We need a toy quadcopter for beginners of 14 and up, who will fly it in living rooms and back gardens and bump it into things. Plan on 100,000 a year. It belongs in the 310 mm class, measured square across the aircraft with its rotor protection on, give or take a few millimetres. Ready to fly with everything fitted it should stay under 140 g. It has to run on the pack we already stock: 3.7 V, 500 mAh, 44 x 25 x 8 mm with its protection board, charged from USB. I want 7 minutes in the air per charge. People will stick a 10 g camera under the belly, so give it 30 mm of room there when it's standing. With camera and protection on, full thrust should still be at least a quarter more than the weight.

Beginners drift into walls, so a slow drift mustn't bring the blades against the wall. The protection should come off for those who don't want it. Blades will break anyway: the owner should change one with a small screwdriver, and swap the pack with no tools at all. A blocked rotor mustn't burn out the motor or the wiring. The pilot must be able to tell nose from tail at dusk. It's flown over 2.4 GHz; the transmitter is a separate job.

We're a plastic toy maker. Our moulds open straight, with a few simple side pins and nothing that collapses or unscrews. The line has hand presses and screwdrivers, and nobody there measures or adjusts a fit, so whatever has to run true must come out true by being pushed together.

# The design

**What one small pack allows**

The pack holds 3.7 V x 0.5 Ah = 1.85 Wh. Spread over 7 minutes that is 15.9 W, or 4 W of electricity per rotor. At the brief's limit, 140 g plus a 10 g camera, each rotor hovers at 0.37 N and needs 0.46 N for the thrust margin.

Small propellers straight on the motors would be simplest. But a 60 mm disc needs 2.7 W of ideal power for 0.37 N, and about twice that with real blades, which is already over 4 W. A 140 mm disc needs 1.2 W, so the blades are large and slow. The rotors stand 110 mm from the middle, 155.6 mm apart along each side, which leaves about 15 mm between neighbouring blade circles.

**Turning a 140 mm propeller with an 8 mm motor**

I choose brushed coreless motors, 8 x 16.5 mm. At full throttle the propeller takes about 5.6 mN m at 5,800 rpm, while this motor stalls at 4.1 mN m, so it can't drive the propeller directly. One spur stage of 10 to 64 teeth gives 6.4:1. The motor's 1.0 mN m at 37,000 rpm becomes 1.0 x 6.4 x 0.88 = 5.6 mN m. That is 3.4 W at the rotor. Lifting 0.45 N ideally takes 1.6 W, so the blades must be 46% efficient, which a thrust stand has to confirm.

Module 0.3 keeps the wheel at 19.6 mm, small enough for a slim pod. The tooth force at a stall is 4.1 mN m / 1.5 mm = 2.7 N. The pinion is nylon and the wheel acetal, both moulded.

**A gear mesh nobody adjusts**

The motor and bearings could sit directly in the two body shells. The shells locate on each other by a lip with 0.12 mm of play, though, and 0.12 mm more between the gears drops their contact ratio from 1.4 to about 1.03. So each drive gets a moulded acetal carrier. The motor's seat and the rotor's tower are one moulding, which fixes their distance at 11.12 mm.

Two oiled bronze bushes sit 18.2 mm apart in the tower. The shaft has 0.05 mm of play in them, which lets a blade tip wander 70 x 0.05 / 18.2 = 0.19 mm up or down.

End play also comes from pressing parts home. The wheel goes down to the shaft's head, and an acetal sleeve goes on until the shaft's tip meets the floor of its bore. That leaves 0.5 mm. In flight, the shaft's head lifts the wheel's hub against the lower bush, so the wheel's press fit carries none of the 0.45 N of lift. The sleeve's does, as the propeller is screwed to it. Acetal creeps, so its grip after warm storage has to be tested. The pinion's teeth are 4 mm long and cover the 2 mm wheel at both ends of this travel.

**Hull, arms and pods as one skin**

Separate arms would add joints, screws and handling at the most heavily bent place. Instead two ABS shells form hull, arms and pods together, and meet 10 mm above the belly. Fourteen screws from below close them. Flight loads hardly matter: 0.45 N on a closed arm about 14 mm square gives well under 1 MPa. A fall bends the arm far more, and drop tests must show whether it needs more ribs.

Moulding sets the wall. Plastic has to run about 127 mm from the middle to a pod's tip, 140 times the 0.9 mm wall, so I don't go thinner. The upper shell fills from one gate on the spine, the lower from two on the belly. Each motor turns nearly 3 W into heat at full throttle, so the pods have vents in crown and floor.

**Getting the pack in by hand**

The pack lies in a belly bay, its centre 6.8 mm ahead of the rotors' centre. Its front tucks behind a bridge, and its rear swings up past a sloping stop. A hinged door closes under it and can't get lost as a loose lid would. A 4 mm foam pad, squeezed to about 2.7 mm, holds the pack up. The door's latch is a hairpin spring worked by a fingernail at roughly 3 N. Plug and socket lie behind the pack and lift out on their leads to be parted.

**Walls below and beside**

A wall parallel to the aircraft's side meets the blade circle 45 degrees from the arm's line. Each polypropylene guard therefore has a rail over 97 degrees, which reaches 3.5 degrees past that point at each end. The rail clears the blades by 5.5 mm, and by 4.6 mm at its curled ends. Three spokes on edge carry it under the blades. Two pegs and one screw hold the guard to its pod.

Two polypropylene skids raise the belly 37.9 mm. Each foot has two pegs and a screw. Guards and skids are packed loose for the owner to fit.

**Current, leads and a blocked rotor**

Full throttle draws 7.4 A, within the pack connector's 9 A. One blocked motor raises the total to 5.8 + 3 x 1.8 = 11 A, which the connector stands only as a burst. The flight board senses each motor's voltage and cuts all four within 0.1 s. The pack's own board trips at 15 A.

Motor and lamp leads run along both sides of the screw bosses in each arm, behind small posts that keep them off the seam. Lamps under the arms shine red in front and green behind. The aerial is a 30 mm wire, a quarter wave at 2.4 GHz. The power switch sits in a finger dish, its knob 0.3 mm clear of the floor when the aircraft stands on its belly.

**Putting it together and opening it again**

The lenses are laid in the lower shell first, the lamp boards are pressed down over them, and the switch is screwed in. Each drive is pressed together on the bench, dropped in and screwed down. Then come the flight board, its plugs, the upper shell, the propellers, the pack and the door with its pin.

A propeller needs one screw from above. A motor takes longer: the skids, whose legs pass under four of the shell's screws, the four propellers and the shell's fourteen screws come off first. After that it lifts out with its pinion, through a hole in the carrier. Brushed motors wear, so this is a real drawback. If a life test finds them short-lived, the pods need lids.

**Against the brief**

- Size: met, 155.6 + 2 x 77.4 = 310.4 mm over the guards.
- Mass under 140 g: met on paper at about 122 g with guards and skids. The shells are the heaviest item.
- Thrust: 4 x 0.45 = 1.8 N against 1.29 N with the camera, a ratio of 1.39 if the stand confirms 0.45 N. But that takes 3.7 V at the motors. With the pack itself at 3.7 V, the 0.09 ohm of cell and leads leaves about 3.1 V. There I estimate 33,000 rpm, so 0.45 x (33/37)² = 0.36 N and a ratio of 1.1: missed. The motor needs a faster winding, within the connector's 9 A.
- 7 minutes: to be tested. At 15 W the pack is flat after 7.4 minutes, so there is almost no reserve. The camera raises power by (132/122)^1.5 = 1.13, which gives about 6.6 minutes: missed. For 7 minutes with it the aircraft must shed 6 g, as 7.4 x (122/126)^1.5 = 7.05, and the shells can't go thinner. Will the buyer take 6.6 minutes with the camera, or stock a 600 mAh pack of the same size and weight, for 6.6 x 600 / 500 = 7.9 minutes?
- Room under the belly: met, 37.9 mm. There is no camera mount; it is stuck on, and on the middle of the belly that means on the door.
- Drift into a wall: to be tested. I estimate that the guard reaches the blades at about 3 N inward, and at only 0.7 N upward. A wall rubs it upward as the aircraft sinks; if the blades then touch, the spokes must be stiffer. The guard is no protection in a fast crash. The blades can then cut someone, so the flight board has an accelerometer and stops all four motors at a jolt of 2.5 g. They stay off until the pilot closes the throttle. The setting comes from the 3 N at which the guard reaches the blades: 3 / 0.122 = 25 m/s². With the camera it is 3 / 0.132 = 23 m/s², so the setting must drop to 2.3 g. A drifting bump should stay below it, as a stop there would drop the aircraft. The rotors shake the sensor too, so bumps in flight must confirm the setting. The first blow comes before any stop, so a test must show that the blades don't break skin at full speed with the guard off.
- Removable protection: met.
- Blade change and pack swap: met, with one screw and with no tools.
- Stocked pack, USB charging: met in size. The buyer must still confirm that the pack has a BT2.0 plug and can give 7.4 A, or up to 9 A with the faster winding. The bay takes 44.8 x 25.8 x 8.8 mm, and a bought lead charges the pack.
- Blocked rotor: to be tested, as it relies on the 0.1 s cut-off.
- Nose from tail: met by lamp colour; visibility at dusk to be tested.
- 2.4 GHz: receiver fitted, range to be tested.
- 100,000 a year, simple moulds, no adjusting: met for the moulds' movements. Whether the shells fill at 140 times their wall needs a flow study, and perhaps more gates. The line has no glue for lenses and lamp boards, so each board presses onto one of its two pegs, 0.05 mm tight, and holds its lens down. If that fit comes out loose, a post under the upper shell stops the board after 0.4 mm. Side pins are the only extra mould movements, and every running fit comes from parts pushed home. In the worst mix of tolerance, play and heat I estimate the gears' contact ratio at 1.1, so carriers and gears need sampling.

I haven't yet worked three changes into the model below: the faster motor winding, the 2.3 g setting and a longer flight with the camera. The last waits for the buyer's answer on the pack. All three hold up the model's release.

design.py (build123d, millimetres) builds the pieces and their assembly, and ends with product, the parts list, where each made piece names the folder of its shop programs. Part 1 of 2:

FILE: design.py
"""Toy quadcopter of the 310 mm class with four geared, brushed rotors. The nose points to -x.

The aircraft stands on its belly and pods. Spare propellers, skids, guards, their screws and the charger are packed
loose and lie in front of it."""

import functools
import math

from build123d import *


# ---- Rotors: name, bearing of the arm, hand (1 anticlockwise from above), angle of the blades
ROTOR_R = 110
ROTORS = [("rear right", 45, -1, -45), ("front right", 135, 1, 34), ("front left", 225, -1, -43), ("rear left", 315, 1, 35)]
PROP_TOP = 41

# ---- Skin
WALL = 0.9
SEAM = 10
DRAFT, BOSS_DRAFT, PIN_DRAFT = 2, 1, 0.6
OVERRUN = 1.5
ROOT_R, ROOT_BLEND, POD_BLEND = 34, 7, 2.5
UNDERSIDE_SQUASH = 2.5  # the blends under the arms are so many times as wide as deep
# A plan is: front x, rear x, half width, fullness in front, fullness behind, place of the widest line (0 to 1).
# Rows are z and a plan; they are the corners of a polygon that the surface rounds off.
HULL_PLAN = (-63, 55, 23.2, 4.2, 2.6, 0.35)
CANOPY = [(18, -62, 53, 22.4, 4.6, 2.5, 0.35), (25.5, -56.5, 46, 20.5, 4.2, 2.4, 0.4), (30, -42, 36, 18, 3, 2.3, 0.5),
          (35, -22, 23, 13.5, 2.2, 2.2, 0.55), (36.3, -3, 6, 2, 2, 2, 0.5)]
BELLY = [(5, -61, 53, 22.2, 4.2, 2.6, 0.35), (0.4, -49, 43, 18.6, 4.4, 3.8, 0.45), (0, -40, 37, 15.6, 6, 6, 0.5)]
POD_PLAN = (-20.5, 16.5, 13.2, 2.1, 2.3, 0.58)
CROWN = [(19, -20.3, 15.9, 12.9, 2.1, 2.3, 0.58), (26.5, -19.6, 12.3, 11, 2.1, 2.2, 0.58), (31, -14.5, 5.5, 7, 2.1, 2.1, 0.56),
         (31.6, -2.8, 2.4, 2.4, 2, 2, 0.5)]
CUP = [(4, -19, 16, 12.9, 2.1, 2.3, 0.56), (0.3, -15.6, 13.6, 11.2, 2.2, 2.3, 0.55), (0, -12.4, 10.4, 8.8, 2.2, 2.2, 0.55)]
# Arm rows: distance from the middle, the two edges, top z, bottom z.
FRONT_ARM = [(16, -12, 12, 26, 4), (28, -8.8, 17, 25.5, 4.6), (46, -7.8, 17.5, 23.6, 5.8), (60, -7.6, 11, 22.6, 7),
             (74, -7.2, 7.6, 22, 7), (85, -7, 7, 21.7, 7), (92, -8, 8, 21.5, 4.2), (99, -9, 9, 21.5, 2.2)]
REAR_ARM = [(16, -12, 13, 25, 4), (28, -12, 10, 23, 5.4), (42, -9, 8, 21.5, 6.6), (58, -7.5, 7.5, 21, 7),
            (74, -7.2, 7.2, 20.8, 7), (85, -7, 7, 20.7, 7), (92, -8, 8, 20.7, 4.2), (99, -9, 9, 20.7, 2.2)]
ARM_FULLNESS = 2.7
SPINE, SPINE_RISE = [(-55, 6.5), (-30, 9.5), (0, 11), (24, 9), (40, 4)], 0.5
LIP_H, LIP_INSET, LIP_PLAY = 0.8, 0.5, 0.12

# ---- Openings in a pod, about its rotor with x outward: the two ends of a slot, and its width
CROWN_VENTS = [((6.2, 4), (10.8, 3.8), 3), ((-2, 7), (1.6, 7.2), 1.6), ((-9.8, 4.2), (-6.6, 4.8), 2.8), ((-14.6, 2.2), (-13, 2.2), 2)]
HUB_HOLE_D = 7.6
GUARD_PEG_AT, GUARD_PEG_D, GUARD_SEAT_D, GUARD_SEAT_Z, GUARD_SCREW_Z = (7, 8.4), 2, 3.6, 24, 17.5
GUARD_PEG_L, PEG_PLAY = 5, 0.05
FLOOR_VENT_R, FLOOR_VENT_W, FLOOR_VENT_ARC = (3.6, 6.8), 1.8, (40, 60)

# ---- Screws and bosses: TAPPING 1.7x5 throughout
SCREW_D, SCREW_L, SCREW_HEAD_D, SCREW_HEAD_H = 1.7, 5, 3.2, 1.41
PILOT_D, PILOT_DEPTH, CLEAR_D, BOSS_D, WELL_D, WELL_BOSS_D = 1.35, 4.6, 1.9, 3.5, 3.6, 5.3
WELL_Z, HULL_BOSS_Z = 8.7, 21  # the hull's two bosses meet high up, so that the canopy's are short and cored to its wall
ARM_SCREWS_R, TIP_SCREW_X, HULL_SCREWS_X = (51, 84.5), 13.3, (-48, 38)
RIB_T, ARM_RIB_Z = 1, 16
CLIP_R, CLIP_Y, CLIP_D, CLIP_TOP = 45, 4.9, 1.3, 14

# ---- Drive, about its rotor with x outward
MODULE, WHEEL_TEETH, PINION_TEETH, PROFILE_SHIFT, PRESSURE_ANGLE = 0.3, 64, 10, 0.35, 20
BACKLASH = 0.06  # all off the wheel's teeth, so that the pinion's tips keep a land of 0.1
RATIO = WHEEL_TEETH / PINION_TEETH
MESH_EASE = 0.02  # the centres stand so much further apart: the contact ratio is 1.4, and 1.1 at the widest of tolerance, play and heat
MOTOR_X = -MODULE * (WHEEL_TEETH + PINION_TEETH) / 2 - MESH_EASE
MOTOR_D, MOTOR_L, MOTOR_SHAFT_D, MOTOR_SHAFT_L, MOTOR_Z = 8, 16.5, 1, 5, 8
PINION_FACE, PINION_FLOOR, PINION_BORE, MOTOR_KNURL_D, MOTOR_KNURL_L = 4, 0.7, 0.99, 1.08, 2
CRUSH_RIB_D, CRUSH, KEEPER_X, KEEPER_D, KEEPER_GAP = 0.8, 0.1, -8.4, 1.3, 0.4
WHEEL_Z, WHEEL_FACE, WHEEL_RIM_D, WHEEL_WEB, WHEEL_HUB_D, WHEEL_HOLE_D, WHEEL_HOLE_R = 3.6, 2, 16, 1, 4, 3.8, 5
SHAFT_Z, SHAFT_HEAD_D, SHAFT_HEAD_H, SHAFT_SEAT_D, SHAFT_D, SHAFT_TIP_D, SHAFT_TIP_L = 2.8, 3, 0.8, 2.05, 1.95, 1.7, 5.6
BUSH_BORE, BUSH_D, BUSH_L = 2, 4, 2
END_PLAY, PRESS, LEAD_IN = 0.5, 0.05, 0.3
CARRIER_Z, CARRIER_T, CARRIER_TOP, TOWER_D, TOWER_BORE = 6.8, 1.2, 27, 5.6, 3
CUP_TOP, CUP_WALL, CUP_GRIP, PINION_HOLE_D = 14.5, 0.9, 2.8, 4.8
EAR_AT, EAR_D, TAIL_X, TAIL_PEG_D = (-9.5, 7.8), 4, -18.2, 1.5
SLEEVE_D, SLEEVE_FLAT, SLEEVE_TOP, SLEEVE_FLANGE_D, SLEEVE_FLANGE_T, SLEEVE_FLAT_L = 4.2, 1.7, 38.4, 5.4, 1, 4.5

# ---- Propeller. A blade has chord, pitch angle and thickness at the kink near its root, and at its tip
PROP_R, LEADING_Y, KINK_R, TIP_CORNER_R = 70, 5.5, 15, 4
BLADE_ROOT, BLADE_TIP, BLADE_FLOW = (20.5, 18.5, 1.1), (12.5, 11.5, 0.95), 4
CAMBER, THICKEST_AT, EDGE_THINNING = 0.05, 0.42, 0.25  # parts of the chord and of the thickness
HUB_D, HUB_L, HUB_SWELL, HUB_FLOOR, HUB_PLAY = 6.4, 12.5, 0.8, 1, 0.2

# ---- Battery bay and door
# The pack is 44 x 25 x 8 with its protection board; the bay takes one of 44.8 x 25.8 x 8.8. Its front is tucked behind a bridge, its rear
# swings in along a sloping stop, and a foam pad on the door holds it against the ceiling.
CELL_L, CELL_W, CELL_H, CELL_PLAY, CELL_TILT = 44, 25, 8, 0.5, 14
BAY_FRONT, BAY_REAR, BAY_HALF, BAY_TOP = -29.3, 32, 13.2, 12.2
CELL_X, CELL_Z = BAY_FRONT + CELL_PLAY + CELL_L / 2, BAY_TOP - CELL_H
BRIDGE_X, BRIDGE_W, BRIDGE_TOP = -26.8, 3, 3.2
STOP_X, STOP_W, STOP_T, STOP_H = CELL_X + CELL_L / 2 + CELL_PLAY, 10, 1.6, 3.4
FOAM_X, FOAM = 0, (12, 16, 4)
HINGE_X, HINGE_R, HINGE_HALF, HINGE_GAP, KNUCKLE_W, DOOR_SWING = -34.2, 2.5, 16.4, 0.5, 5, 100
HINGE_PIN_D, HINGE_SEAT_D, HINGE_BORE, KNUCKLE_BORE, PIN_WAY_W, PIN_WAY_END = 1.9, 2.02, 2, 2.15, 3.8, 25
DOOR_T, DOOR_ROOT_T, DOOR_TAPER_X, DOOR_PLAY, DOOR_RIBS_X = 1, 2, (17.5, -16.5), 0.2, (-10, 10)
LATCH_W, LATCH_T, LATCH_X, LATCH_Z, LATCH_R, LATCH_BEND, LEDGE_Z, BARB, NAIL_L = 8, 1.5, 28.6, 12.5, 2.3, 7, 3, 0.8, 2.3
LATCH_WINDOW_W, LEAD_WINDOW, CEILING_WINDOW = 10, (17.5, 25.6, 11.8), (-21.5, 12.5, 9.5)  # a window is: from x, to x, half width
COUPLING_X, COUPLING_TAIL = 21.3, 2  # the cell's plug and socket lie across the bay behind it, each with a sleeved tail to grip

# ---- Electrics
BOARD_X, BOARD_L, BOARD_W, BOARD_T, BOARD_Z, BOARD_EDGE, BOARD_HOLE_D = 8, 44, 32, 1, 17.3, 3, 2
BOARD_HOLES = [(BOARD_X + i * (BOARD_L / 2 - BOARD_EDGE), k * (BOARD_W / 2 - BOARD_EDGE)) for i in (-1, 1) for k in (-1, 1)]
# Sockets on the flight board, in the order of the rotors: x, y, turn
MOTOR_SOCKETS = [(16.5, 10, 180), (-2.5, 10, 0), (-2.5, -10, 0), (16.5, -10, 180)]
LAMP_SOCKETS = [(27.4, 6, 90), (-10.5, 7, 0), (-10.5, -7, 180), (27.4, -6, 90)]
SWITCH_SOCKET, AERIAL_AT, AERIAL_L = (27.4, 0, 90), (-12, 2.4), 30
PIGTAIL_AT, PIGTAIL_PITCH, RELIEF_AT, RELIEF_SLOT = (22.4, 0.6), 2.8, (23.8, -9), (3.4, 1.8)  # the pigtail's pads, and the slot that takes the pull off them
# Two-pin connectors: length, width, height, pitch, height of the plug above the socket
PICO, BT = (4.25, 3.2, 4.2, 1.25, 1.5), (6, 3.8, 6, 2, 4)  # Molex PicoBlade and BT2.0
LENS_R, LENS_L, LENS_W, LENS_BOTTOM, LENS_SEAT, LENS_T = 68, 17, 5.8, 6, 8.7, 1
LAMP_PEG_X, LAMP_PEG_D, LAMP_HOLE_D, LAMP_L, LAMP_W, LAMP_T, LAMP_PAD_AT = 10.6, 1.6, 1.8, 25.4, 7.6, 0.8, (-5.4, 1)
SWITCH_X, SWITCH_Z, SWITCH_EAR_Y, SWITCH_PLATE_T, SWITCH_BODY, KNOB_W, KNOB_L, SWITCH_TRAVEL = 44.5, 8.3, 7.5, 0.4, (5.7, 11, 5), 3, 8, 3  # SS12F15
DISH_X, DISH_L, DISH_W, DISH_Z = 46, 24, 10, 2.4  # the knob stands 2.1 proud of this finger dish, and 0.3 clear of the floor
MOTOR_LEAD_D, LAMP_LEAD_D, CELL_LEAD_D, LEAD_Y, LEAD_Z = 0.8, 0.7, 1.5, 3.3, 14

# ---- Skid and its sockets under the arms
SOCKET_PAD_R, SOCKET_PAD_W, SOCKET_Z, SKID_PEGS_R, SKID_PEG_D, SKID_PEG_L = (30, 42), 5, 2, (35, 42), 2.5, 7
SKID_SCREW_R = 38.2
SKID_D, SKID_FOOT_T, SKID_HIP_Z, SKID_KNEE, SKID_CORNER, SKID_BEND_R = 3.8, 2, -6, (35, 37, -13), (42, 46, -38), 5

# ---- Guard, about its rotor with x outward
GUARD_R, GUARD_Z, GUARD_ARC, GUARD_RAIL, HOOK_R, HOOK_ARC, SPOKE_ANGLE = 76.5, 37, 97, (1.8, 2.8), 7, 32, 42
COLLAR_TIP, COLLAR_Z, COLLAR_W, COLLAR_T, POST_D, TAB_W, TAB_T = 16.7, 28.8, 2.2, 4.2, 3.4, 4.6, 1.5
SPOKE, SPOKE_TANGENTS = [(30, 26.4), (50, 25.8), (67, 29.2)], ((1, 0), (1, 1))
SPOKE_W, SPOKE_DEPTH = (2.1, 1.6), (4.1, 5, 4.6, 3.6, 2.4)  # width at both ends, and depth at even steps: the spokes stand on edge

# ---- Charger, and where and how the loose pieces lie
CHARGER_CASE, USB_A, CHARGER_PLUG, BOOT_NECK, BOOT_GRIP = (39, 19, 8), (14, 12, 4.5), (13, 9, 6), (4, 4.5), 2.5
KIT_Y, SPARES_X, SPARES_PITCH, SKIDS_X, SKIDS_PITCH, GUARDS_X, GUARDS_R, CHARGER_X = -210, -236, 31, -70, 56, 82, 66, 216
SCREWS_AT, CHARGER_AT, CHARGER_PLUG_AT = (CHARGER_X - 12, KIT_Y + 40), (CHARGER_X, KIT_Y), (CHARGER_X + 10, KIT_Y - 19)
SKID_LIES, GUARD_LIES, SCREW_LIES = (59.1, 0, 0), (0, 189.9, 0), (0, 101.6, 0)


# ======== Surfaces ========
def slope(degrees):
    return math.tan(math.radians(degrees))


def polar(r, degrees):
    return r * math.cos(math.radians(degrees)), r * math.sin(math.radians(degrees))


def full_round(t, n):
    """A point of the unit circle (n = 2), or of a fuller curve."""
    c, s = math.cos(t), math.sin(t)
    r = (abs(c) ** n + abs(s) ** n) ** (-1 / n)
    return r * c, r * s


def mix(a, b, t):
    return tuple(p + (q - p) * t for p, q in zip(a, b))


def evenly(rows, count, measure=math.dist):
    """So many rows at even steps along the given ones."""
    run = [0]
    for a, b in zip(rows, rows[1:]):
        run.append(run[-1] + measure(a, b))
    out, k = [], 0
    for i in range(count):
        s = run[-1] * i / (count - 1)
        while k < len(run) - 2 and run[k + 1] < s:
            k += 1
        out.append(mix(rows[k], rows[k + 1], (s - run[k]) / (run[k + 1] - run[k])))
    return out


def faired(rows, measure):
    """The rows' polygon with its corners rounded off."""
    for _ in range(5):
        rows = [rows[0], *(mix(a, b, t) for a, b in zip(rows, rows[1:]) for t in (0.25, 0.75)), rows[-1]]
    return evenly(rows, 16, measure)


def sunk(sections, depth, closed):
    """The sections' points moved in by depth, square to their surface."""
    out = []
    for i, row in enumerate(sections):
        before, after = sections[max(i - 1, 0)], sections[min(i + 1, len(sections) - 1)]
        edge = [row[-1], *row, row[0]] if closed else [row[0] * 2 - row[1], *row, row[-1] * 2 - row[-2]]
        along = [(c - b).normalized() + (b - a).normalized() for a, b, c in zip(edge, edge[1:], edge[2:])]
        out.append([p - t.cross(b - a).normalized() * depth for p, t, a, b in zip(row, along, before, after)])
    return out


def stretch(side):
    return 1 if side > 0 else UNDERSIDE_SQUASH


def lofted(sections, side, closed):
    """A body through the sections, open to the seam's far side. The underside is lofted deep, and squashed once it is blended."""
    wires = []
    for row in sections:
        points = [Vector(p.X, p.Y, SEAM + (p.Z - SEAM) * stretch(side)) for p in row]
        curve = Edge.make_spline(points, periodic=closed, parameters=list(range(len(points) + closed)))
        wires.append(Wire([curve] if closed else [curve, Edge.make_line(points[-1], points[0])]))
    base = Plane.XY.offset(SEAM - side * 0.8 * OVERRUN * stretch(side))
    return Solid.make_loft(wires).split(base, Keep.TOP if side > 0 else Keep.BOTTOM)


@functools.cache
def dome(kind, side, depth):
    """The hull or a pod, above (side 1) or below (-1) the seam, lofted through its contours."""
    (front, rear, half, *form), above, below = {"hull": (HULL_PLAN, CANOPY, BELLY), "pod": (POD_PLAN, CROWN, CUP)}[kind]
    lean = OVERRUN * slope(DRAFT)
    rows = [(SEAM + k * side * OVERRUN, front + k * lean, rear - k * lean, half - k * lean, *form) for k in (-1, 1)]
    rows = faired(rows + (above if side > 0 else below), lambda a, b: math.hypot(*(w * (q - p) for w, p, q in zip((1.6, 0.5, 0.5, 1), a, b))))
    sections = []
    for z, front, rear, half, n_front, n_rear, widest in rows:
        middle = front + (rear - front) * widest
        unit = [full_round(k * math.pi / 16, n_front if 8 < k < 24 else n_rear) for k in range(32)]
        sections.append([Vector(middle + c * (rear - middle if c > 0 else middle - front), s * half, z) for c, s in unit])
    sections = sunk(sections, depth * side, True)
    for i, z in ((0, rows[0][0]), (-1, rows[-1][0] - side * depth)):
        sections[i] = [Vector(p.X, p.Y, z) for p in sections[i]]
    return lofted(sections, side, True)


def arm(rows, side, depth):
    """An arm along x, above or below the seam, lofted through its cross sections."""
    rows, base, sections = faired(rows, lambda a, b: b[0] - a[0]), SEAM - side * OVERRUN, []
    for x, y0, y1, top, bottom in rows:
        high, lean = top - SEAM if side > 0 else SEAM - bottom, slope(DRAFT)
        unit = [full_round(k * math.pi / 400, ARM_FULLNESS) for k in range(401)]
        arch = [(x, (y0 + y1) / 2 + ((y1 - y0) / 2 - lean * high * s) * c, SEAM + side * high * s) for c, s in unit]
        sections.append([Vector(p) for p in evenly([(x, y1 + lean * OVERRUN, base), *arch, (x, y0 - lean * OVERRUN, base)], 25)])
    sections = [[Vector(p.X, p.Y, base if j in (0, 24) else p.Z) for j, p in enumerate(row)] for row in sunk(sections, depth * side, False)]
    for i in (0, -1):
        sections[i] = [Vector(rows[i][0], p.Y, p.Z) for p in sections[i]]
    return lofted(sections, side, False)


def blended(body, others, radius, near):
    """The bodies joined, with a fillet in each crease that lies about so far from the middle."""
    body = body.fuse(*others).solids()[0]
    creases = [e for e in body.edges() if e.bounding_box().size.Z > 2 * OVERRUN and abs(math.hypot(e.center().X, e.center().Y) - near) < 14]
    return body.fillet(radius, creases)


@functools.cache
def skin(side, depth=0):
    """Hull, arms and pods as one flowing body: the outside, or what lies depth under it."""
    pod = Pos(ROTOR_R, 0) * dome("pod", side, depth)
    limbs = [blended(arm(rows, side, depth), [pod], POD_BLEND + depth, ROTOR_R + POD_PLAN[0]).rotate(Axis.Z, bearing)
             for rows, (_, bearing, _, _) in zip((REAR_ARM, FRONT_ARM), ROTORS)]
    body = blended(dome("hull", side, depth), limbs + [limb.mirror(Plane.XZ) for limb in limbs], ROOT_BLEND + depth, ROOT_R)
    if side > 0:
        return body
    k = 1 / UNDERSIDE_SQUASH
    return body.transform_geometry(Matrix([[1, 0, 0, 0], [0, 1, 0, 0], [0, 0, k, SEAM * (1 - k)], [0, 0, 0, 1]]))


def cut_off(body, side, z=SEAM):
    return body.split(Plane.XY.offset(z), Keep.TOP if side > 0 else Keep.BOTTOM)


def faces_at(body, z):
    return [f for f in body.faces().filter_by(GeomType.PLANE) if abs(f.center().Z - z) < 1e-3 and abs(f.normal_at().Z) > 0.99]


@functools.cache
def half_body(side):
    return cut_off(skin(side), side)


def seam_outline(side, inset):
    """The face that the seam encloses, drawn in by inset."""
    rim = faces_at(half_body(side), SEAM)[0].outer_wire().geom_adaptor()
    fine = [rim.Value(rim.FirstParameter() + (rim.LastParameter() - rim.FirstParameter()) * k / 12000).Coord() for k in range(12001)]
    points = [Vector(x, y) for x, y, _ in evenly(fine, 801)[:-1]]
    way = math.copysign(inset, sum(a.cross(b).Z for a, b in zip(points, points[1:])))
    ring = [points[-1], *points, points[0]]
    points = [b + Vector(0, 0, 1).cross(c - a).normalized() * way + (0, 0, SEAM) for a, b, c in zip(ring, ring[1:], ring[2:])]
    return Face(Wire([Edge.make_spline((points + points[:1])[k:k + 41]) for k in range(0, 800, 40)]))


def sewn(body, other, z):
    """Two bodies that end in flat faces at height z, one within the other's outline, as one skin: a room in a body, or a body on its foot."""
    ledge = faces_at(body, z)[0].cut(*faces_at(other, z))
    walls = [f for solid in (body, other) for mouth in [faces_at(solid, z)] for f in solid.faces() if f not in mouth]
    return Solid(Shell([*walls, *ledge.faces()])).fix()


# ======== Moulded features ========
def post(d, tip, root, mode=Mode.ADD, draft=PIN_DRAFT):
    """A round post or cored hole along z: d across at its tip, and wider by the draft at its root."""
    radii = (d / 2 + abs(tip - root) * slope(draft), d / 2)
    with Locations((0, 0, (tip + root) / 2)):
        if draft:
            Cone(*(radii if tip > root else radii[::-1]), abs(tip - root), mode=mode)
        else:
            Cylinder(d / 2, abs(tip - root), mode=mode)


def lead_in(d, mouth, way, depth=LEAD_IN):
    """A chamfer at the mouth of a hole that runs up (way 1) or down (-1)."""
    with Locations((0, 0, mouth + way * depth / 2)):
        Cone(*(d / 2 + depth * 0.6, d / 2 - 0.02)[::way], depth, mode=Mode.SUBTRACT)


def pad(x0, x1, y0, y1, root, tip, mode=Mode.ADD, draft=BOSS_DRAFT):
    """A block or pocket along z: these sizes at its root, and narrower by the draft at its tip."""
    less = abs(tip - root) * slope(draft)
    faces = [Wire.make_polygon([(x0 + k, y0 + k, z), (x1 - k, y0 + k, z), (x1 - k, y1 - k, z), (x0 + k, y1 - k, z)]) for z, k in ((root, 0), (tip, less))]
    add(Solid.make_loft(faces, ruled=True), mode=mode)


def arms(r=ROTOR_R):
    """A place on each arm, with x outward."""
    return PolarLocations(r, len(ROTORS), ROTORS[0][1])


def both_sides(x, y):
    return Locations((x, y), (x, -y))


# The shells' screws: x, y, and the height at which their two bosses meet
ARM_SCREWS, TIP_SCREWS = ([(*polar(r, bearing), SEAM) for r in radii for _, bearing, _, _ in ROTORS] for radii in (ARM_SCREWS_R, [ROTOR_R + TIP_SCREW_X]))
HULL_SCREWS = [(x, 0, HULL_BOSS_Z) for x in HULL_SCREWS_X]
SHELL_SCREWS, WELL_FLOOR = ARM_SCREWS + TIP_SCREWS + HULL_SCREWS, SEAM - WELL_Z
ALONG_HINGE = Location((HINGE_X, 0, HINGE_R), (-90, 0, 0))


# ======== Shells ========
def spine(depth):
    """The raised band along the canopy: its outside, or what lies depth under it."""
    plan = [(x - depth * (i == len(SPINE) - 1) + depth * (i == 0), y - depth) for i, (x, y) in enumerate(SPINE)]
    with BuildPart() as band:
        with BuildSketch(Plane.XY.offset(CANOPY[0][0])):
            with BuildLine():
                flank = Spline(*plan)
                mirror(flank, Plane.XZ)
                for x, y in (plan[0], plan[-1]):
                    Line((x, y), (x, -y))
            make_face()
        extrude(amount=PROP_TOP - CANOPY[0][0])
        add(Pos(0, 0, SPINE_RISE) * dome("hull", 1, depth), mode=Mode.INTERSECT)
    return band.part


@functools.cache
def upper_outside():
    with BuildPart() as seats:  # scoops with a level floor, for the guards' posts
        with arms(), both_sides(*GUARD_PEG_AT):
            post(GUARD_SEAT_D, GUARD_SEAT_Z, PROP_TOP, draft=BOSS_DRAFT)
    return half_body(1).fuse(spine(0)).cut(seats.part)


@functools.cache
def upper_room():
    with BuildPart() as bosses:
        with Locations(*ARM_SCREWS, *TIP_SCREWS):
            post(BOSS_D, -1, PROP_TOP - SEAM)
        with Locations(*HULL_SCREWS):
            post(BOSS_D, 0, PROP_TOP - HULL_BOSS_Z)
        with arms():
            pad(TIP_SCREW_X, POD_PLAN[1] + 2, -BOSS_D / 2 + 0.1, BOSS_D / 2 - 0.1, PROP_TOP, SEAM - 1, draft=PIN_DRAFT)
            with both_sides(*GUARD_PEG_AT):  # the wall under each scoop, and the peg's socket
                post(GUARD_SEAT_D + 2 * WALL - 0.2, GUARD_SEAT_Z - WALL, PROP_TOP)
                post(BOSS_D, GUARD_SEAT_Z - GUARD_PEG_L, GUARD_SEAT_Z)
        with arms(ROTOR_R + KEEPER_X):  # these keep the motors from rising in their seats
            post(KEEPER_D, MOTOR_Z + MOTOR_L + KEEPER_GAP, PROP_TOP, draft=DRAFT)
        with arms(LENS_R):  # and these the lamp boards
            post(KEEPER_D, LENS_SEAT + LENS_T + LAMP_T + KEEPER_GAP, PROP_TOP, draft=BOSS_DRAFT)
        for r in ARM_SCREWS_R:
            with arms(r):
                pad(-RIB_T / 2 - 0.1, RIB_T / 2 + 0.1, -LENS_L, LENS_L, CANOPY[1][0], ARM_RIB_Z, draft=PIN_DRAFT)
    rebate = Solid.extrude(seam_outline(1, LIP_INSET - LIP_PLAY), (0, 0, LIP_H + LIP_PLAY))
    with BuildPart() as room:
        add(sewn(rebate, cut_off(skin(1, WALL), 1, SEAM + LIP_H + LIP_PLAY), SEAM + LIP_H + LIP_PLAY))
        add(spine(WALL))
        add(bosses.part, mode=Mode.SUBTRACT)
    return room.part


def crown_openings():
    with BuildPart() as openings:
        with BuildSketch(Plane.XY.offset(GUARD_SCREW_Z)):
            with arms():
                Circle(HUB_HOLE_D / 2)
                for (x0, y0), (x1, y1), wide in CROWN_VENTS:
                    for k in (1, -1):
                        with Locations(((x0 + x1) / 2, k * (y0 + y1) / 2)):
                            SlotCenterToCenter(math.hypot(x1 - x0, y1 - y0), wide, k * math.degrees(math.atan2(y1 - y0, x1 - x0)))
        extrude(amount=PROP_TOP - GUARD_SCREW_Z)
    return openings.part


@functools.cache
def upper_pilots():
    """Cored on up to the wall; at a pod's tip, up to the thread of the guard's screw."""
    with BuildPart() as cores:
        with Locations(*ARM_SCREWS):
            post(PILOT_D - 0.3, CANOPY[1][0] - SEAM, PILOT_DEPTH)
        add(skin(1, WALL), mode=Mode.INTERSECT)
    with BuildPart() as pilots:
        with Locations(*HULL_SCREWS):
            post(PILOT_D, PROP_TOP - HULL_BOSS_Z, -0.5, draft=0)
        add(spine(WALL), mode=Mode.INTERSECT)
        add(cores.part)
        with Locations(*ARM_SCREWS):
            post(PILOT_D, PILOT_DEPTH + 0.5, -1, draft=0)
        with Locations(*TIP_SCREWS):
            post(PILOT_D, GUARD_SCREW_Z - SEAM - SCREW_D, -1, draft=0)
    return pilots.part


def guard_sockets():
    with BuildPart() as sockets:
        with arms(), both_sides(*GUARD_PEG_AT):
            post(GUARD_PEG_D - 0.1, GUARD_SEAT_Z - GUARD_PEG_L - 0.5, GUARD_SEAT_Z + 0.5)
    return sockets.part


def guard_pilots(reach=POD_PLAN[1] + 1):
    with BuildPart() as pilots:
        with arms(), Locations(Location((0, 0, GUARD_SCREW_Z), (0, 90, 0))):
            post(PILOT_D, TIP_SCREW_X - BOSS_D / 2 - 0.6, reach, draft=0)
    return pilots.part


def make_upper_shell():
    with BuildPart() as shell:
        add(sewn(upper_outside(), upper_room(), SEAM))
        add([crown_openings(), upper_pilots(), guard_sockets(), guard_pilots()], mode=Mode.SUBTRACT)
    return shell.part


def bay(more=0):
    """The battery bay with the hinge's recess and the nail notch, or what stands so much beyond them."""
    with BuildPart() as pocket:
        half = BAY_HALF + more
        pad(BAY_FRONT - 0.2 - more, BAY_REAR + more, -half, half, -0.5, BAY_TOP + more)
        pad(HINGE_X - HINGE_R - HINGE_GAP - more, 0, -half, half, -0.5, 2 * HINGE_R + 0.3 + more)
        pad(0, BAY_REAR + NAIL_L + more, -LATCH_W / 2 - more, LATCH_W / 2 + more, -0.5, LEDGE_Z - WALL + more)
    return pocket.part


def cell_stop():
    """A rib on the bay's ceiling, whose sloping face pushes the cell home."""
    with BuildPart() as stop:
        pad(STOP_X, STOP_X + STOP_T, -STOP_W / 2, STOP_W / 2, BAY_TOP, BAY_TOP - STOP_H)
        with BuildSketch(Plane.XZ), Locations((STOP_X, BAY_TOP)):
            Polygon((0, 0), (0, -2 * STOP_H), (2 * STOP_H * slope(CELL_TILT), -2 * STOP_H), align=None)
        extrude(amount=STOP_W, both=True, mode=Mode.SUBTRACT)
    return stop.part


def bay_windows():
    """Openings in the bay that are formed from inside the shell: over the bridge, over the cell, and for the leads and the latch."""
    with BuildPart() as windows:
        half = BAY_HALF + WALL / 3
        pad(BRIDGE_X - BRIDGE_W / 2 - 0.5, BRIDGE_X + BRIDGE_W / 2 + 0.5, -half, half, BAY_TOP + 2, BRIDGE_TOP)
        for x0, x1, half in (CEILING_WINDOW, LEAD_WINDOW):
            pad(x0, x1, -half, half, BAY_TOP + 2, BAY_TOP - 0.5)
        pad(LEAD_WINDOW[1] - 1, BAY_REAR + WALL + 0.5, -LATCH_WINDOW_W / 2, LATCH_WINDOW_W / 2, BAY_TOP + 2, LEDGE_Z)
    return windows.part


def dish(more=0):
    """The finger dish round the switch's knob, or what stands so much beyond it."""
    with BuildPart() as recess:
        with BuildSketch(Plane.XY.offset(DISH_Z + more)), Locations((DISH_X, 0)):
            SlotOverall(DISH_L + 2 * more, DISH_W + 2 * more, 90)
        extrude(amount=-DISH_Z - 2 * more - 0.5, taper=-DRAFT)
    return recess.part


@functools.cache
def lower_outside():
    lip = Solid.extrude(seam_outline(-1, LIP_INSET), (0, 0, LIP_H))
    with BuildPart() as outside:
        add(sewn(half_body(-1), lip, SEAM))
        with BuildSketch(Plane.XY.offset(SOCKET_Z)):  # pads for the skids
            with arms(sum(SOCKET_PAD_R) / 2):
                SlotCenterToCenter(SOCKET_PAD_R[1] - SOCKET_PAD_R[0], SOCKET_PAD_W)
        extrude(amount=WELL_Z - SOCKET_Z, taper=-DRAFT)
    return outside.part


@functools.cache
def lower_fittings():
    with BuildPart() as fittings:
        add([bay(WALL), dish(WALL)])
        with Locations((HINGE_X, 0)):  # the hinge's bearings
            pad(-PIN_WAY_W / 2 - WALL - 0.1, PIN_WAY_W / 2 + WALL + 0.1, -PIN_WAY_END - WALL, PIN_WAY_END + WALL, -1, HINGE_R + PIN_WAY_W / 2 + WALL)
        with Locations(*ARM_SCREWS, *TIP_SCREWS):
            post(WELL_BOSS_D, 0, -1 - SEAM, draft=BOSS_DRAFT)
        with Locations(*HULL_SCREWS):
            post(WELL_BOSS_D, 0, -1 - HULL_BOSS_Z)
        with Locations(*BOARD_HOLES):
            post(BOSS_D, BOARD_Z, -1, draft=BOSS_DRAFT)
        with both_sides(SWITCH_X, SWITCH_EAR_Y):
            post(BOSS_D, SWITCH_Z, -1, draft=BOSS_DRAFT)
        with arms():
            with both_sides(*EAR_AT):
                post(BOSS_D, CARRIER_Z, -1, draft=BOSS_DRAFT)
            with Locations((TAIL_X, 0)):
                post(BOSS_D - 0.5, CARRIER_Z, -1, draft=BOSS_DRAFT)
                post(TAIL_PEG_D, MOTOR_Z + 0.8, CARRIER_Z - 1)
        with arms(CLIP_R), both_sides(0, CLIP_Y):  # they keep the leads off the seam
            post(CLIP_D, CLIP_TOP, 0, draft=BOSS_DRAFT)
        with BuildSketch(Plane.XY.offset(LENS_SEAT)):
            with arms(LENS_R):
                SlotOverall(LAMP_L, LAMP_W + 0.6)
        extrude(amount=LENS_BOTTOM - LENS_SEAT)
        with arms(LENS_R), Locations((LAMP_PEG_X, 0), (-LAMP_PEG_X, 0)):
            post(LAMP_PEG_D, LENS_SEAT + LENS_T + LAMP_T + 0.5, LENS_SEAT - 0.5, draft=0)
    return fittings.part


@functools.cache
def lower_room():
    return cut_off(skin(-1, WALL), -1, SEAM + LIP_H).cut(lower_fittings())


def openings_from_below():
    with BuildPart() as openings:
        add([bay(), dish()])
        pad(BRIDGE_X - BRIDGE_W / 2, BRIDGE_X + BRIDGE_W / 2, -BAY_HALF - 1, BAY_HALF + 1, BRIDGE_TOP, DOOR_ROOT_T + DOOR_PLAY, Mode.SUBTRACT)
        add(cell_stop(), mode=Mode.SUBTRACT)
        with both_sides(HINGE_X, (HINGE_HALF + PIN_WAY_END) / 2):  # the hinge pin's way in, and its way out
            pad(-PIN_WAY_W / 2, PIN_WAY_W / 2, (HINGE_HALF - PIN_WAY_END) / 2 - 0.08, (PIN_WAY_END - HINGE_HALF) / 2 + 0.08, -0.5, HINGE_R + PIN_WAY_W / 2)
        with both_sides(BAY_REAR, BAY_HALF):  # the door shuts against these corners
            pad(-1.7, 1, -1.7, 1.7, BAY_TOP + 1, DOOR_T, Mode.SUBTRACT)
        with BuildSketch():
            with arms():
                for r, arc in zip(FLOOR_VENT_R, FLOOR_VENT_ARC):
                    for quarter in range(4):
                        SlotArc(Edge.make_circle(r, start_angle=90 * quarter - arc / 2, end_angle=90 * quarter + arc / 2), FLOOR_VENT_W)
        extrude(amount=WALL + 0.5, both=True)
        with BuildSketch(Plane.XY.offset(LENS_SEAT + 0.3)):
            with arms(LENS_R):
                SlotOverall(LENS_L + 0.2, LENS_W + 0.2)
            with Locations((SWITCH_X, 0)):
                RectangleRounded(KNOB_W + 0.8, KNOB_W + SWITCH_TRAVEL + 0.8, 0.5)
        extrude(amount=-SEAM)
        for x, y, z in SHELL_SCREWS:
            with Locations((x, y)):
                post(WELL_D, z - WELL_FLOOR, -1)
                post(CLEAR_D, z + 0.3, z - WELL_FLOOR - 1, draft=0)
        for r in SKID_PEGS_R:  # each foot of a skid has two sockets and a screw
            with arms(r):
                post(SKID_PEG_D + PEG_PLAY, SOCKET_Z + SKID_PEG_L, SOCKET_Z - 1)
                post(SKID_PEG_D + 2 * PEG_PLAY, SOCKET_Z + 0.6, SOCKET_Z - 0.5, draft=30)
        with arms(SKID_SCREW_R):
            post(PILOT_D, WELL_Z, SOCKET_Z - 1, draft=0)
    return openings.part


def openings_from_above():
    with BuildPart() as openings:
        add(bay_windows())
        with arms(SOCKET_PAD_R[0]):  # the skids' pads are cored out
            pad(-1.2, SKID_PEGS_R[0] - SKID_PEG_D - SOCKET_PAD_R[0], WALL - SOCKET_PAD_W / 2, SOCKET_PAD_W / 2 - WALL, SEAM, SOCKET_Z + WALL)
        for places, z in ((BOARD_HOLES, BOARD_Z), ([(SWITCH_X, k * SWITCH_EAR_Y) for k in (1, -1)], SWITCH_Z - 0.4)):
            with Locations(*places):
                post(PILOT_D, z - PILOT_DEPTH, z + 2, draft=0)
        with arms():
            with both_sides(*EAR_AT):
                post(PILOT_D, CARRIER_Z - PILOT_DEPTH + 0.2, CARRIER_Z + 1, draft=0)
            pad(TIP_SCREW_X + CLEAR_D, POD_PLAN[1] + 1, -BOSS_D / 2 - 0.3, BOSS_D / 2 + 0.3, SEAM + 2, SEAM, draft=0)  # the lip stops at the tip boss
    return openings.part


def hinge_bore():
    """Through both bearings, with a lead-in at each end."""
    with BuildPart() as bore:
        with Locations(ALONG_HINGE):
            post(HINGE_BORE, HINGE_HALF, -HINGE_HALF, draft=0)
            for k in (1, -1):
                post(HINGE_BORE - 0.04, k * (HINGE_HALF - LEAD_IN), k * (HINGE_HALF + 0.5), draft=30)
    return bore.part


def make_lower_shell():
    with BuildPart() as shell:
        add(sewn(lower_outside(), lower_room(), SEAM + LIP_H))
        add(cut_off(lower_fittings(), 1, SEAM + LIP_H))
        add(openings_from_below(), mode=Mode.SUBTRACT)
        add(openings_from_above(), mode=Mode.SUBTRACT)
        add(hinge_bore(), mode=Mode.SUBTRACT)
    return shell.part


DOOR_HALF, DOOR_END, LATCH_ROOT = BAY_HALF - DOOR_PLAY - 0.1, BAY_REAR - DOOR_PLAY, LATCH_X - LATCH_R - 0.5
DOOR_TAPER = tuple(zip(DOOR_TAPER_X, (DOOR_T, DOOR_ROOT_T)))


def latch_flanks():
    with BuildPart() as flanks:
        pad(LATCH_ROOT - 1, BAY_REAR + NAIL_L, -LATCH_W / 2, LATCH_W / 2, 0, LATCH_Z + LATCH_R + 1, draft=PIN_DRAFT)
    return flanks.part


def latch():
    """A hairpin spring with a barb on its free leg. About 3 N at its tip free it."""
    inner, outer, barb_z = LATCH_R - LATCH_T, (LATCH_X + LATCH_R, LATCH_Z), LEDGE_Z + DOOR_PLAY
    with BuildPart() as spring:
        with BuildSketch(Plane.XZ):
            with BuildLine():
                Polyline((LATCH_X - LATCH_R, LATCH_Z), (LATCH_ROOT, 0), (LATCH_ROOT + LATCH_T, 0), (LATCH_X - inner, LATCH_Z))
                ThreePointArc((LATCH_X - inner, LATCH_Z), (LATCH_X, LATCH_Z + inner), (LATCH_X + inner, LATCH_Z))
                Polyline((LATCH_X + inner, LATCH_Z), (DOOR_END - LATCH_T, 0), (DOOR_END, 0), (DOOR_END - 0.1, barb_z), (BAY_REAR + BARB, barb_z),
                         (BAY_REAR + BARB, barb_z + 0.5), mix((DOOR_END, 0), outer, 0.55), outer)
                ThreePointArc((LATCH_X - LATCH_R, LATCH_Z), (LATCH_X, LATCH_Z + LATCH_R), outer)
            make_face()
        extrude(amount=LATCH_W, both=True)
        add(latch_flanks(), mode=Mode.INTERSECT)
    return spring.part


def make_battery_door():
    """It thickens toward the hinge, to bear a hand's push when it stands open against its stop."""
    with BuildPart() as door:
        with BuildSketch(Plane.XZ):
            Polygon((HINGE_X, 0), (DOOR_END - DOOR_PLAY, 0), (DOOR_END - DOOR_PLAY, DOOR_T), *DOOR_TAPER,
                    (HINGE_X + 2 * HINGE_R, DOOR_ROOT_T), (HINGE_X, 2 * HINGE_R - 1), align=None)
            with Locations((HINGE_X, HINGE_R)):
                Circle(HINGE_R)
        extrude(amount=DOOR_HALF, both=True)
        # The pin runs in two knuckles, and in an open groove between them
        with Locations(ALONG_HINGE):
            post(KNUCKLE_BORE, BAY_HALF, -BAY_HALF, Mode.SUBTRACT, 0)
            for k in (1, -1):
                lead_in(KNUCKLE_BORE, -k * DOOR_HALF, k)
        with Locations((HINGE_X, 0)):
            pad(-KNUCKLE_BORE / 2 - 0.1, KNUCKLE_BORE / 2 + 0.1, KNUCKLE_W - DOOR_HALF, DOOR_HALF - KNUCKLE_W, 2 * HINGE_R, HINGE_R - KNUCKLE_BORE / 2 - 0.05, Mode.SUBTRACT)
        for x in DOOR_RIBS_X:  # under the cell
            pad(x - RIB_T / 2, x + RIB_T / 2, -DOOR_HALF + 1, DOOR_HALF - 1, DOOR_T / 2, BRIDGE_TOP)
        pad(LATCH_ROOT + 0.3, DOOR_END + 1, -LATCH_W / 2 - 1, LATCH_W / 2 + 1, -1, DOOR_T + 1, Mode.SUBTRACT, draft=0)
        add(latch())
    return door.part


def hinge_pin_profile():
    """Radius and place along the hinge: a head, a knurled seat in the near bearing, and the shank with its point."""
    head, seat = -HINGE_HALF - SHAFT_HEAD_H, -BAY_HALF - LEAD_IN
    return [(0, head), (SHAFT_HEAD_D / 2 - 0.2, head), (SHAFT_HEAD_D / 2, head + 0.2), (SHAFT_HEAD_D / 2, -HINGE_HALF), (HINGE_SEAT_D / 2, -HINGE_HALF), (HINGE_SEAT_D / 2, seat),
            (HINGE_PIN_D / 2, seat + 0.2), (HINGE_PIN_D / 2, HINGE_HALF - 0.5), (HINGE_PIN_D / 2 - LEAD_IN, HINGE_HALF), (0, HINGE_HALF)]


def make_hinge_pin():
    with BuildPart() as hinge_pin:
        with BuildSketch(Plane.XZ):
            Polygon(*hinge_pin_profile(), align=None)
        revolve(axis=Axis.Z)
    return hinge_pin.part


def make_lens():
    """Its flange stands on z = 0."""
    deep = LENS_SEAT - LENS_BOTTOM
    with BuildPart() as lens:
        with BuildSketch():
            SlotOverall(LENS_L, LENS_W)
        extrude(amount=-deep, taper=DRAFT)
        fillet(lens.edges().group_by(Axis.Z)[0], 1.6)
        with BuildSketch():
            SlotOverall(LAMP_L, LAMP_W)
            with Locations((LAMP_PEG_X, 0), (-LAMP_PEG_X, 0)):
                Circle(LAMP_HOLE_D / 2, mode=Mode.SUBTRACT)
        extrude(amount=LENS_T)
        with BuildSketch(Plane.XY.offset(LENS_T)):
            SlotOverall(LENS_L - 2 * LENS_T, LENS_W - 2 * LENS_T)
        extrude(amount=-deep, taper=DRAFT, mode=Mode.SUBTRACT)
        fillet(lens.edges(Select.LAST).group_by(Axis.Z)[0], 0.6)
    return lens.part


# ======== Drive ========
def make_motor_carrier():
    """Holds the motor and both bushes. The rotor's axis is z, and heights are those in the aircraft."""
    plate_top = CARRIER_Z + CARRIER_T
    with BuildPart() as carrier:
        with BuildSketch(Plane.XY.offset(CARRIER_Z)):
            with BuildLine():
                x, y = EAR_AT
                Polyline((0, 2.6), (x + 1, y + 0.6), (x - 1, y), (TAIL_X, 1.5), (TAIL_X, -1.5), (x - 1, -y), (x + 1, -y - 0.6), (0, -2.6), close=True)
            make_face()
            with both_sides(*EAR_AT):
                Circle(EAR_D / 2)
            with Locations((TAIL_X, 0)):
                Circle(BOSS_D / 2 - 0.15)
        extrude(amount=CARRIER_T)
        post(TOWER_D, CARRIER_TOP, CARRIER_Z)
        with Locations((MOTOR_X, 0)):
            post(MOTOR_D + 2 * CUP_WALL, CUP_TOP, CARRIER_Z)
        pad(MOTOR_X, 0, -0.6, 0.6, plate_top, CUP_TOP - 1)
        with Locations((MOTOR_X, 0)):
            post(MOTOR_D - PRESS, MOTOR_Z, MOTOR_Z + CUP_GRIP, Mode.SUBTRACT, 0)
            post(MOTOR_D - PRESS, MOTOR_Z + CUP_GRIP, CUP_TOP, Mode.SUBTRACT)
            lead_in(MOTOR_D, CUP_TOP, -1, 0.5)
            post(PINION_HOLE_D, CARRIER_Z, MOTOR_Z, Mode.SUBTRACT, 0)
            with PolarLocations((MOTOR_D + CRUSH_RIB_D) / 2 - CRUSH, 3, 60):  # crush ribs keep the can from turning in a seat that comes out wide
                post(CRUSH_RIB_D, CUP_TOP - 2, MOTOR_Z, draft=0)
                with Locations((0, 0, CUP_TOP - 1.5)):
                    Cone(CRUSH_RIB_D / 2, CRUSH, 1)
        post(TOWER_BORE, CARRIER_Z, CARRIER_TOP, Mode.SUBTRACT)
        for mouth, way in ((CARRIER_Z, 1), (CARRIER_TOP, -1)):
            post(BUSH_D - PRESS, mouth + way * BUSH_L, mouth, Mode.SUBTRACT, 0)
            lead_in(BUSH_D - PRESS, mouth, way)
        with both_sides(*EAR_AT):
            post(CLEAR_D, CARRIER_Z, plate_top, Mode.SUBTRACT, 0)
        with Locations((TAIL_X, 0)):
            post(TAIL_PEG_D + 0.2, CARRIER_Z, plate_top, Mode.SUBTRACT, 0)
    return carrier.part


def gear_outline(teeth, shift, thinning=0):
    """Involute teeth, one of them on +x."""
    alpha, pitch_r = math.radians(PRESSURE_ANGLE), MODULE * teeth / 2
    base_r, tip_r, root_r = pitch_r * math.cos(alpha), pitch_r + MODULE * (1 + shift), pitch_r - MODULE * (1.25 - shift)
    thick = MODULE * (math.pi / 2 + 2 * shift * math.tan(alpha)) - thinning

    def flank(r, tooth, way):
        roll = math.acos(min(base_r / r, 1))
        half = thick / (2 * pitch_r) + math.tan(alpha) - alpha - math.tan(roll) + roll
        return polar(r, 360 * tooth / teeth + way * math.degrees(half))

    edges = []
    for k in range(teeth):
        rising, falling = ([flank(root_r + (tip_r - root_r) * i / 5, k, way) for i in range(6)] for way in (-1, 1))
        edges += [Edge.make_spline(rising), Edge.make_three_point_arc(rising[-1], polar(tip_r, 360 * k / teeth), falling[-1]),
                  Edge.make_spline(falling[::-1]), Edge.make_three_point_arc(falling[0], polar(root_r, 360 * (k + 0.5) / teeth), flank(root_r, k + 1, -1))]
    return Face(Wire(edges))


WHEEL_HUB = (SHAFT_Z + SHAFT_HEAD_H, CARRIER_Z - END_PLAY)
JOURNAL_Z = WHEEL_HUB[1] - LEAD_IN


def make_main_gear():
    """The top of its hub bears the rotor's lift against the lower bush."""
    middle = WHEEL_Z + WHEEL_FACE / 2
    with BuildPart() as gear:
        with BuildSketch(Plane.XY.offset(WHEEL_Z)):
            add(gear_outline(WHEEL_TEETH, -PROFILE_SHIFT, BACKLASH))
            Circle(WHEEL_RIM_D / 2, mode=Mode.SUBTRACT)
        extrude(amount=WHEEL_FACE)
        with BuildSketch(Plane.XY.offset(middle)):
            Circle(WHEEL_RIM_D / 2 + 0.5)
            with PolarLocations(WHEEL_HOLE_R, 6):
                Circle(WHEEL_HOLE_D / 2, mode=Mode.SUBTRACT)
        extrude(amount=WHEEL_WEB / 2, both=True)
        post(WHEEL_HUB_D, *WHEEL_HUB, draft=0)
        fillet([e for e in gear.edges().filter_by(GeomType.CIRCLE) if e.is_closed and abs(e.arc_center.Z - middle) < WHEEL_FACE / 3
                and math.hypot(e.arc_center.X, e.arc_center.Y) < 1], 0.4)
        post(SHAFT_SEAT_D - PRESS, *WHEEL_HUB, Mode.SUBTRACT, 0)
        lead_in(SHAFT_SEAT_D - PRESS, WHEEL_HUB[0], 1)
    return gear.part


def make_pinion():
    """It is pressed on until the motor's shaft meets the floor of its bore."""
    with BuildPart() as pinion:
        extrude(gear_outline(PINION_TEETH, PROFILE_SHIFT), amount=PINION_FACE)
        post(PINION_BORE, PINION_FLOOR, PINION_FACE, Mode.SUBTRACT, 0)
        lead_in(PINION_BORE, PINION_FACE, -1)
    return pinion.part


def shaft_profile(journal=SHAFT_D):
    """Radius and height: a head, the gear's knurled seat, the ground journal, and a thinner tip whose knurl passes the bushes."""
    tip = CARRIER_TOP + SHAFT_TIP_L
    step = [(SHAFT_SEAT_D / 2, JOURNAL_Z - 0.2), (journal / 2, JOURNAL_Z)] if journal < SHAFT_SEAT_D else []
    return [(0, SHAFT_Z), (SHAFT_HEAD_D / 2 - 0.2, SHAFT_Z), (SHAFT_HEAD_D / 2, SHAFT_Z + 0.2), (SHAFT_HEAD_D / 2, WHEEL_HUB[0]), (SHAFT_SEAT_D / 2, WHEEL_HUB[0]), *step,
            (journal / 2, CARRIER_TOP + SHAFT_D - journal), (SHAFT_TIP_D / 2, CARRIER_TOP + 0.25), (SHAFT_TIP_D / 2, tip - LEAD_IN), (SHAFT_TIP_D / 2 - 0.2, tip), (0, tip)]


def make_rotor_shaft():
    with BuildPart() as shaft:
        with BuildSketch(Plane.XZ):
            Polygon(*shaft_profile(), align=None)
        revolve(axis=Axis.Z)
    return shaft.part


def make_shaft_sleeve():
    """Pressed on until the shaft's tip meets the floor of its bore, which sets the end play. Its flat drives the propeller, so that
    the screw carries no torque, and ends above the press fit. Its flange lies on the upper bush at rest."""
    with BuildPart() as sleeve:
        post(SLEEVE_D, SLEEVE_TOP, CARRIER_TOP, draft=0.5)
        chamfer(sleeve.edges().sort_by(Axis.Z)[-1], LEAD_IN)
        post(SLEEVE_FLANGE_D, CARRIER_TOP + SLEEVE_FLANGE_T, CARRIER_TOP, draft=0)
        pad(SLEEVE_FLAT, SLEEVE_D, -SLEEVE_D, SLEEVE_D, SLEEVE_TOP, SLEEVE_TOP - SLEEVE_FLAT_L - 0.5, Mode.SUBTRACT, PIN_DRAFT)
        post(SHAFT_TIP_D - PRESS, CARRIER_TOP + SHAFT_TIP_L, CARRIER_TOP, Mode.SUBTRACT, 0)
        lead_in(SHAFT_TIP_D, CARRIER_TOP, 1, 0.35)
        post(PILOT_D, SLEEVE_TOP - PILOT_DEPTH, SLEEVE_TOP, Mode.SUBTRACT, 0)
    return sleeve.part


def chord_line(points):
    return Edge.make_spline(points, parameters=list(range(len(points))))


def blade_form(r, y):
    """Height of the camber line, and thickness, of the blade along +x. It twists from root to tip."""
    chord, pitch, thick = mix(BLADE_ROOT, BLADE_TIP, (r - KINK_R) / (PROP_R - KINK_R))
    s = (LEADING_Y - y) / chord  # 0 at the leading edge, 1 at the trailing edge
    z = HUB_SWELL * math.exp(-(math.hypot(r, y) / HUB_D) ** 2) - thick / 2 - s * chord * slope(pitch) + 4 * CAMBER * chord * s * (1 - s)
    return z, thick * (1 - EDGE_THINNING * ((s - THICKEST_AT) / (1 - THICKEST_AT)) ** 2)


def blade_sections():
    """From tip to tip, a little wider than the blades: rows of (x, y, z of the camber line, thickness). Over the hub one blade flows into the other."""
    rows = []
    for x in range(-PROP_R - 2, PROP_R + 3, 3):
        r, share = abs(x), (1 + math.tanh(x / BLADE_FLOW)) / 2
        front, back = LEADING_Y + 1, LEADING_Y - 1 - mix(BLADE_ROOT, BLADE_TIP, (r - KINK_R) / (PROP_R - KINK_R))[0]
        y0, y1 = mix((-front, -back), (back, front), share)
        rows.append([(x, y, *mix(blade_form(r, -y), blade_form(r, y), share)) for y in (y0 + (y1 - y0) * k / 8 for k in range(9))])
    return rows

@functools.cache
def make_propeller_ccw():
    """Turns anticlockwise, seen from above. The top of its hub is z = 0."""
    wires = []
    for row in blade_sections():
        back, face = ([(x, y, z + k * t / 2) for x, y, z, t in row] for k in (1, -1))
        wires.append(Wire([chord_line(back), Edge.make_line(back[-1], face[-1]), chord_line(face[::-1]), Edge.make_line(face[0], back[0])]))
    seat = SLEEVE_TOP - PROP_TOP
    with BuildPart() as propeller:
        with BuildSketch(Plane.XY.offset(-HUB_L)) as plan:
            blade = [(0, -LEADING_Y), (KINK_R, LEADING_Y - BLADE_ROOT[0]), (PROP_R, LEADING_Y - BLADE_TIP[0]), (PROP_R, LEADING_Y)]
            Polygon(*blade, *((-x, -y) for x, y in blade), align=None)
            fillet([v for v in plan.vertices() if abs(v.X) > PROP_R - 1], TIP_CORNER_R)
            fillet([v for v in plan.vertices() if abs(abs(v.X) - KINK_R) < 1], TIP_CORNER_R / 2)
        extrude(amount=HUB_L + 2)
        add(Solid.make_loft(wires), mode=Mode.INTERSECT)
        post(HUB_D, -HUB_L, -1.1)
        post(HUB_D - 0.6, 0.1, -1.3)
        # The bore fits the sleeve and its flat, and reaches down over the steel shaft
        with BuildSketch(Plane.XY.offset(seat)):
            Circle((SLEEVE_D + HUB_PLAY) / 2)
            with Locations((SLEEVE_FLAT + HUB_PLAY / 2, 0)):
                Rectangle(SLEEVE_D, SLEEVE_D, align=(Align.MIN, Align.CENTER), mode=Mode.SUBTRACT)
        extrude(amount=-SLEEVE_FLAT_L, taper=-PIN_DRAFT, mode=Mode.SUBTRACT)
        post(SLEEVE_D + HUB_PLAY + 0.1, seat - SLEEVE_FLAT_L, -HUB_L, Mode.SUBTRACT, 0.5)
        lead_in(SLEEVE_D + 2 * HUB_PLAY, -HUB_L, 1, 0.4)
        post(CLEAR_D, seat - 1, 0, Mode.SUBTRACT, 0)
        post(WELL_D, seat + HUB_FLOOR, 1, Mode.SUBTRACT)
    return propeller.part


def make_propeller_cw():
    with BuildPart() as propeller:
        add(make_propeller_ccw())
        mirror(about=Plane.XZ, mode=Mode.REPLACE)
    return propeller.part


# ======== Guard and skid ========
COLLAR_X = (COLLAR_TIP ** 2 - math.hypot(*GUARD_PEG_AT) ** 2) / (2 * (COLLAR_TIP - GUARD_PEG_AT[0]))  # its arc runs from post to post
COLLAR_R = COLLAR_TIP - COLLAR_X


def spoke_line():
    """The middle spoke's centre line, from the collar to the rail. The others follow it round the rotor's axis."""
    return Edge.make_spline([(r, 0, z) for r, z in ((COLLAR_TIP, COLLAR_Z), *SPOKE, (GUARD_R, GUARD_Z))], [(r, 0, z) for r, z in SPOKE_TANGENTS])


def spoke(start):
    """A spoke along x from this radius: an upright ellipse that is deepest where it is bent most."""
    line, sizes = spoke_line(), evenly(list(enumerate(SPOKE_DEPTH)), 13, lambda a, b: 1)
    places = [Plane((start, 0, COLLAR_Z), (0, 1, 0), (1, 0, 0))] * (start < COLLAR_TIP - 1)
    places += [Plane(line @ (k / 12), (0, 1, 0), line % (k / 12)) for k in range(13)]
    sizes = sizes[:len(places) - 13] + sizes
    return Solid.make_loft([Wire.make_ellipse((SPOKE_W[0] + (SPOKE_W[1] - SPOKE_W[0]) * step / (len(SPOKE_DEPTH) - 1)) / 2, deep / 2, place) for place, (step, deep) in zip(places, sizes)])


def make_guard():
    """Its posts stand in the scoops of a pod's crown with their pegs in the sockets, and one screw holds its tab to the pod's tip. Heights are those in the aircraft."""
    tab_x, reach = POD_PLAN[1] - 0.4, math.degrees(math.atan2(GUARD_PEG_AT[1], GUARD_PEG_AT[0] - COLLAR_X))
    with BuildPart() as guard:
        with BuildSketch(Plane.XY.offset(COLLAR_Z)):
            SlotArc(Edge.make_circle(COLLAR_R, Plane((COLLAR_X, 0, 0)), -reach, reach), COLLAR_W)
        extrude(amount=COLLAR_T / 2, both=True, taper=BOSS_DRAFT)
        with both_sides(*GUARD_PEG_AT):
            post(POST_D, GUARD_SEAT_Z, COLLAR_Z)
            post(POST_D, COLLAR_Z + COLLAR_T / 2 + 0.2, COLLAR_Z)
            post(GUARD_PEG_D - PEG_PLAY - 0.1, GUARD_SEAT_Z - GUARD_PEG_L, GUARD_SEAT_Z)
            with Locations((0, 0, GUARD_SEAT_Z - GUARD_PEG_L - LEAD_IN)):
                Cone(GUARD_PEG_D / 2 - LEAD_IN, (GUARD_PEG_D - PEG_PLAY - 0.1) / 2, 2 * LEAD_IN)
        pad(tab_x - 0.1, tab_x + TAB_T + 0.1, -TAB_W / 2, TAB_W / 2, COLLAR_Z, GUARD_SCREW_Z - TAB_W / 2, draft=PIN_DRAFT)
        with Locations(Location((0, 0, GUARD_SCREW_Z), (0, 90, 0))):
            post(CLEAR_D, tab_x - 1, tab_x + TAB_T + 1, Mode.SUBTRACT, 0)
        with BuildLine(Plane.XY.offset(GUARD_Z)) as rail:  # its ends curl in
            CenterArc((0, 0), GUARD_R, -GUARD_ARC / 2, GUARD_ARC)
            for k in (1, -1):
                CenterArc(polar(GUARD_R - HOOK_R, k * GUARD_ARC / 2), HOOK_R, k * GUARD_ARC / 2, k * HOOK_ARC)
        path = rail.wire()
        with BuildSketch(Plane(path @ 0, (0, 0, 1), path % 0)):
            SlotOverall(GUARD_RAIL[1], GUARD_RAIL[0])
        sweep(path=path)
        for angle in (-SPOKE_ANGLE, 0, SPOKE_ANGLE):
            x, y = polar(COLLAR_X, angle)
            add(spoke(x + math.sqrt(COLLAR_R ** 2 - y ** 2) - 0.4 * bool(angle)).rotate(Axis.Z, angle))
    return guard.part


def skid_path():
    head = polar(SKID_PEGS_R[1], 45)
    return [(*head, -SKID_FOOT_T / 2), (*head, SKID_HIP_Z), SKID_KNEE, SKID_CORNER]


def skid_peg():
    """It fits its socket closely, with a cone at its root and a lead-in at its tip."""
    root, tip = SKID_PEG_D / 2 + SKID_PEG_L * slope(PIN_DRAFT), SKID_PEG_D / 2
    with BuildPart() as peg:
        with BuildSketch(Plane.XZ):
            Polygon((0, 0), (root + LEAD_IN, 0), (root, 0.5), (tip, SKID_PEG_L - 0.8), (tip - LEAD_IN, SKID_PEG_L), (0, SKID_PEG_L), align=None)
        revolve(axis=Axis.Z)
    return peg.part


def make_skid():
    """The right one as it is fitted, with the face of the sockets at z = 0; the left one is the same, turned round.
    Each leg springs from the outer end of its foot, which has two pegs and a screw."""
    peg = skid_peg()
    with BuildPart() as skid:
        with BuildLine() as loop:
            FilletPolyline(*skid_path(), *((-x, y, z) for x, y, z in skid_path()[::-1]), radius=SKID_BEND_R)
        with BuildSketch(Plane(skid_path()[0])):
            Circle(SKID_D / 2)
        sweep(path=loop.line)
        with BuildSketch():
            with PolarLocations(sum(SKID_PEGS_R) / 2, 2, 45, 180):
                SlotCenterToCenter(SKID_PEGS_R[1] - SKID_PEGS_R[0], SOCKET_PAD_W)
        extrude(amount=-SKID_FOOT_T)
        for r in SKID_PEGS_R:
            with PolarLocations(r, 2, 45, 180):
                add(peg)
        with PolarLocations(SKID_SCREW_R, 2, 45, 180):
            post(CLEAR_D, -SKID_FOOT_T, 0, Mode.SUBTRACT, 0)
    return skid.part


# ======== Boards ========
def make_flight_board():
    with BuildPart() as board:
        with BuildSketch():
            with Locations((BOARD_X, 0)):
                RectangleRounded(BOARD_L, BOARD_W, BOARD_EDGE - 1)
            with Locations(*BOARD_HOLES):
                Circle(BOARD_HOLE_D / 2, mode=Mode.SUBTRACT)
            with Locations(RELIEF_AT):
                SlotOverall(*RELIEF_SLOT, mode=Mode.SUBTRACT)
        extrude(amount=BOARD_T)
    return board.part
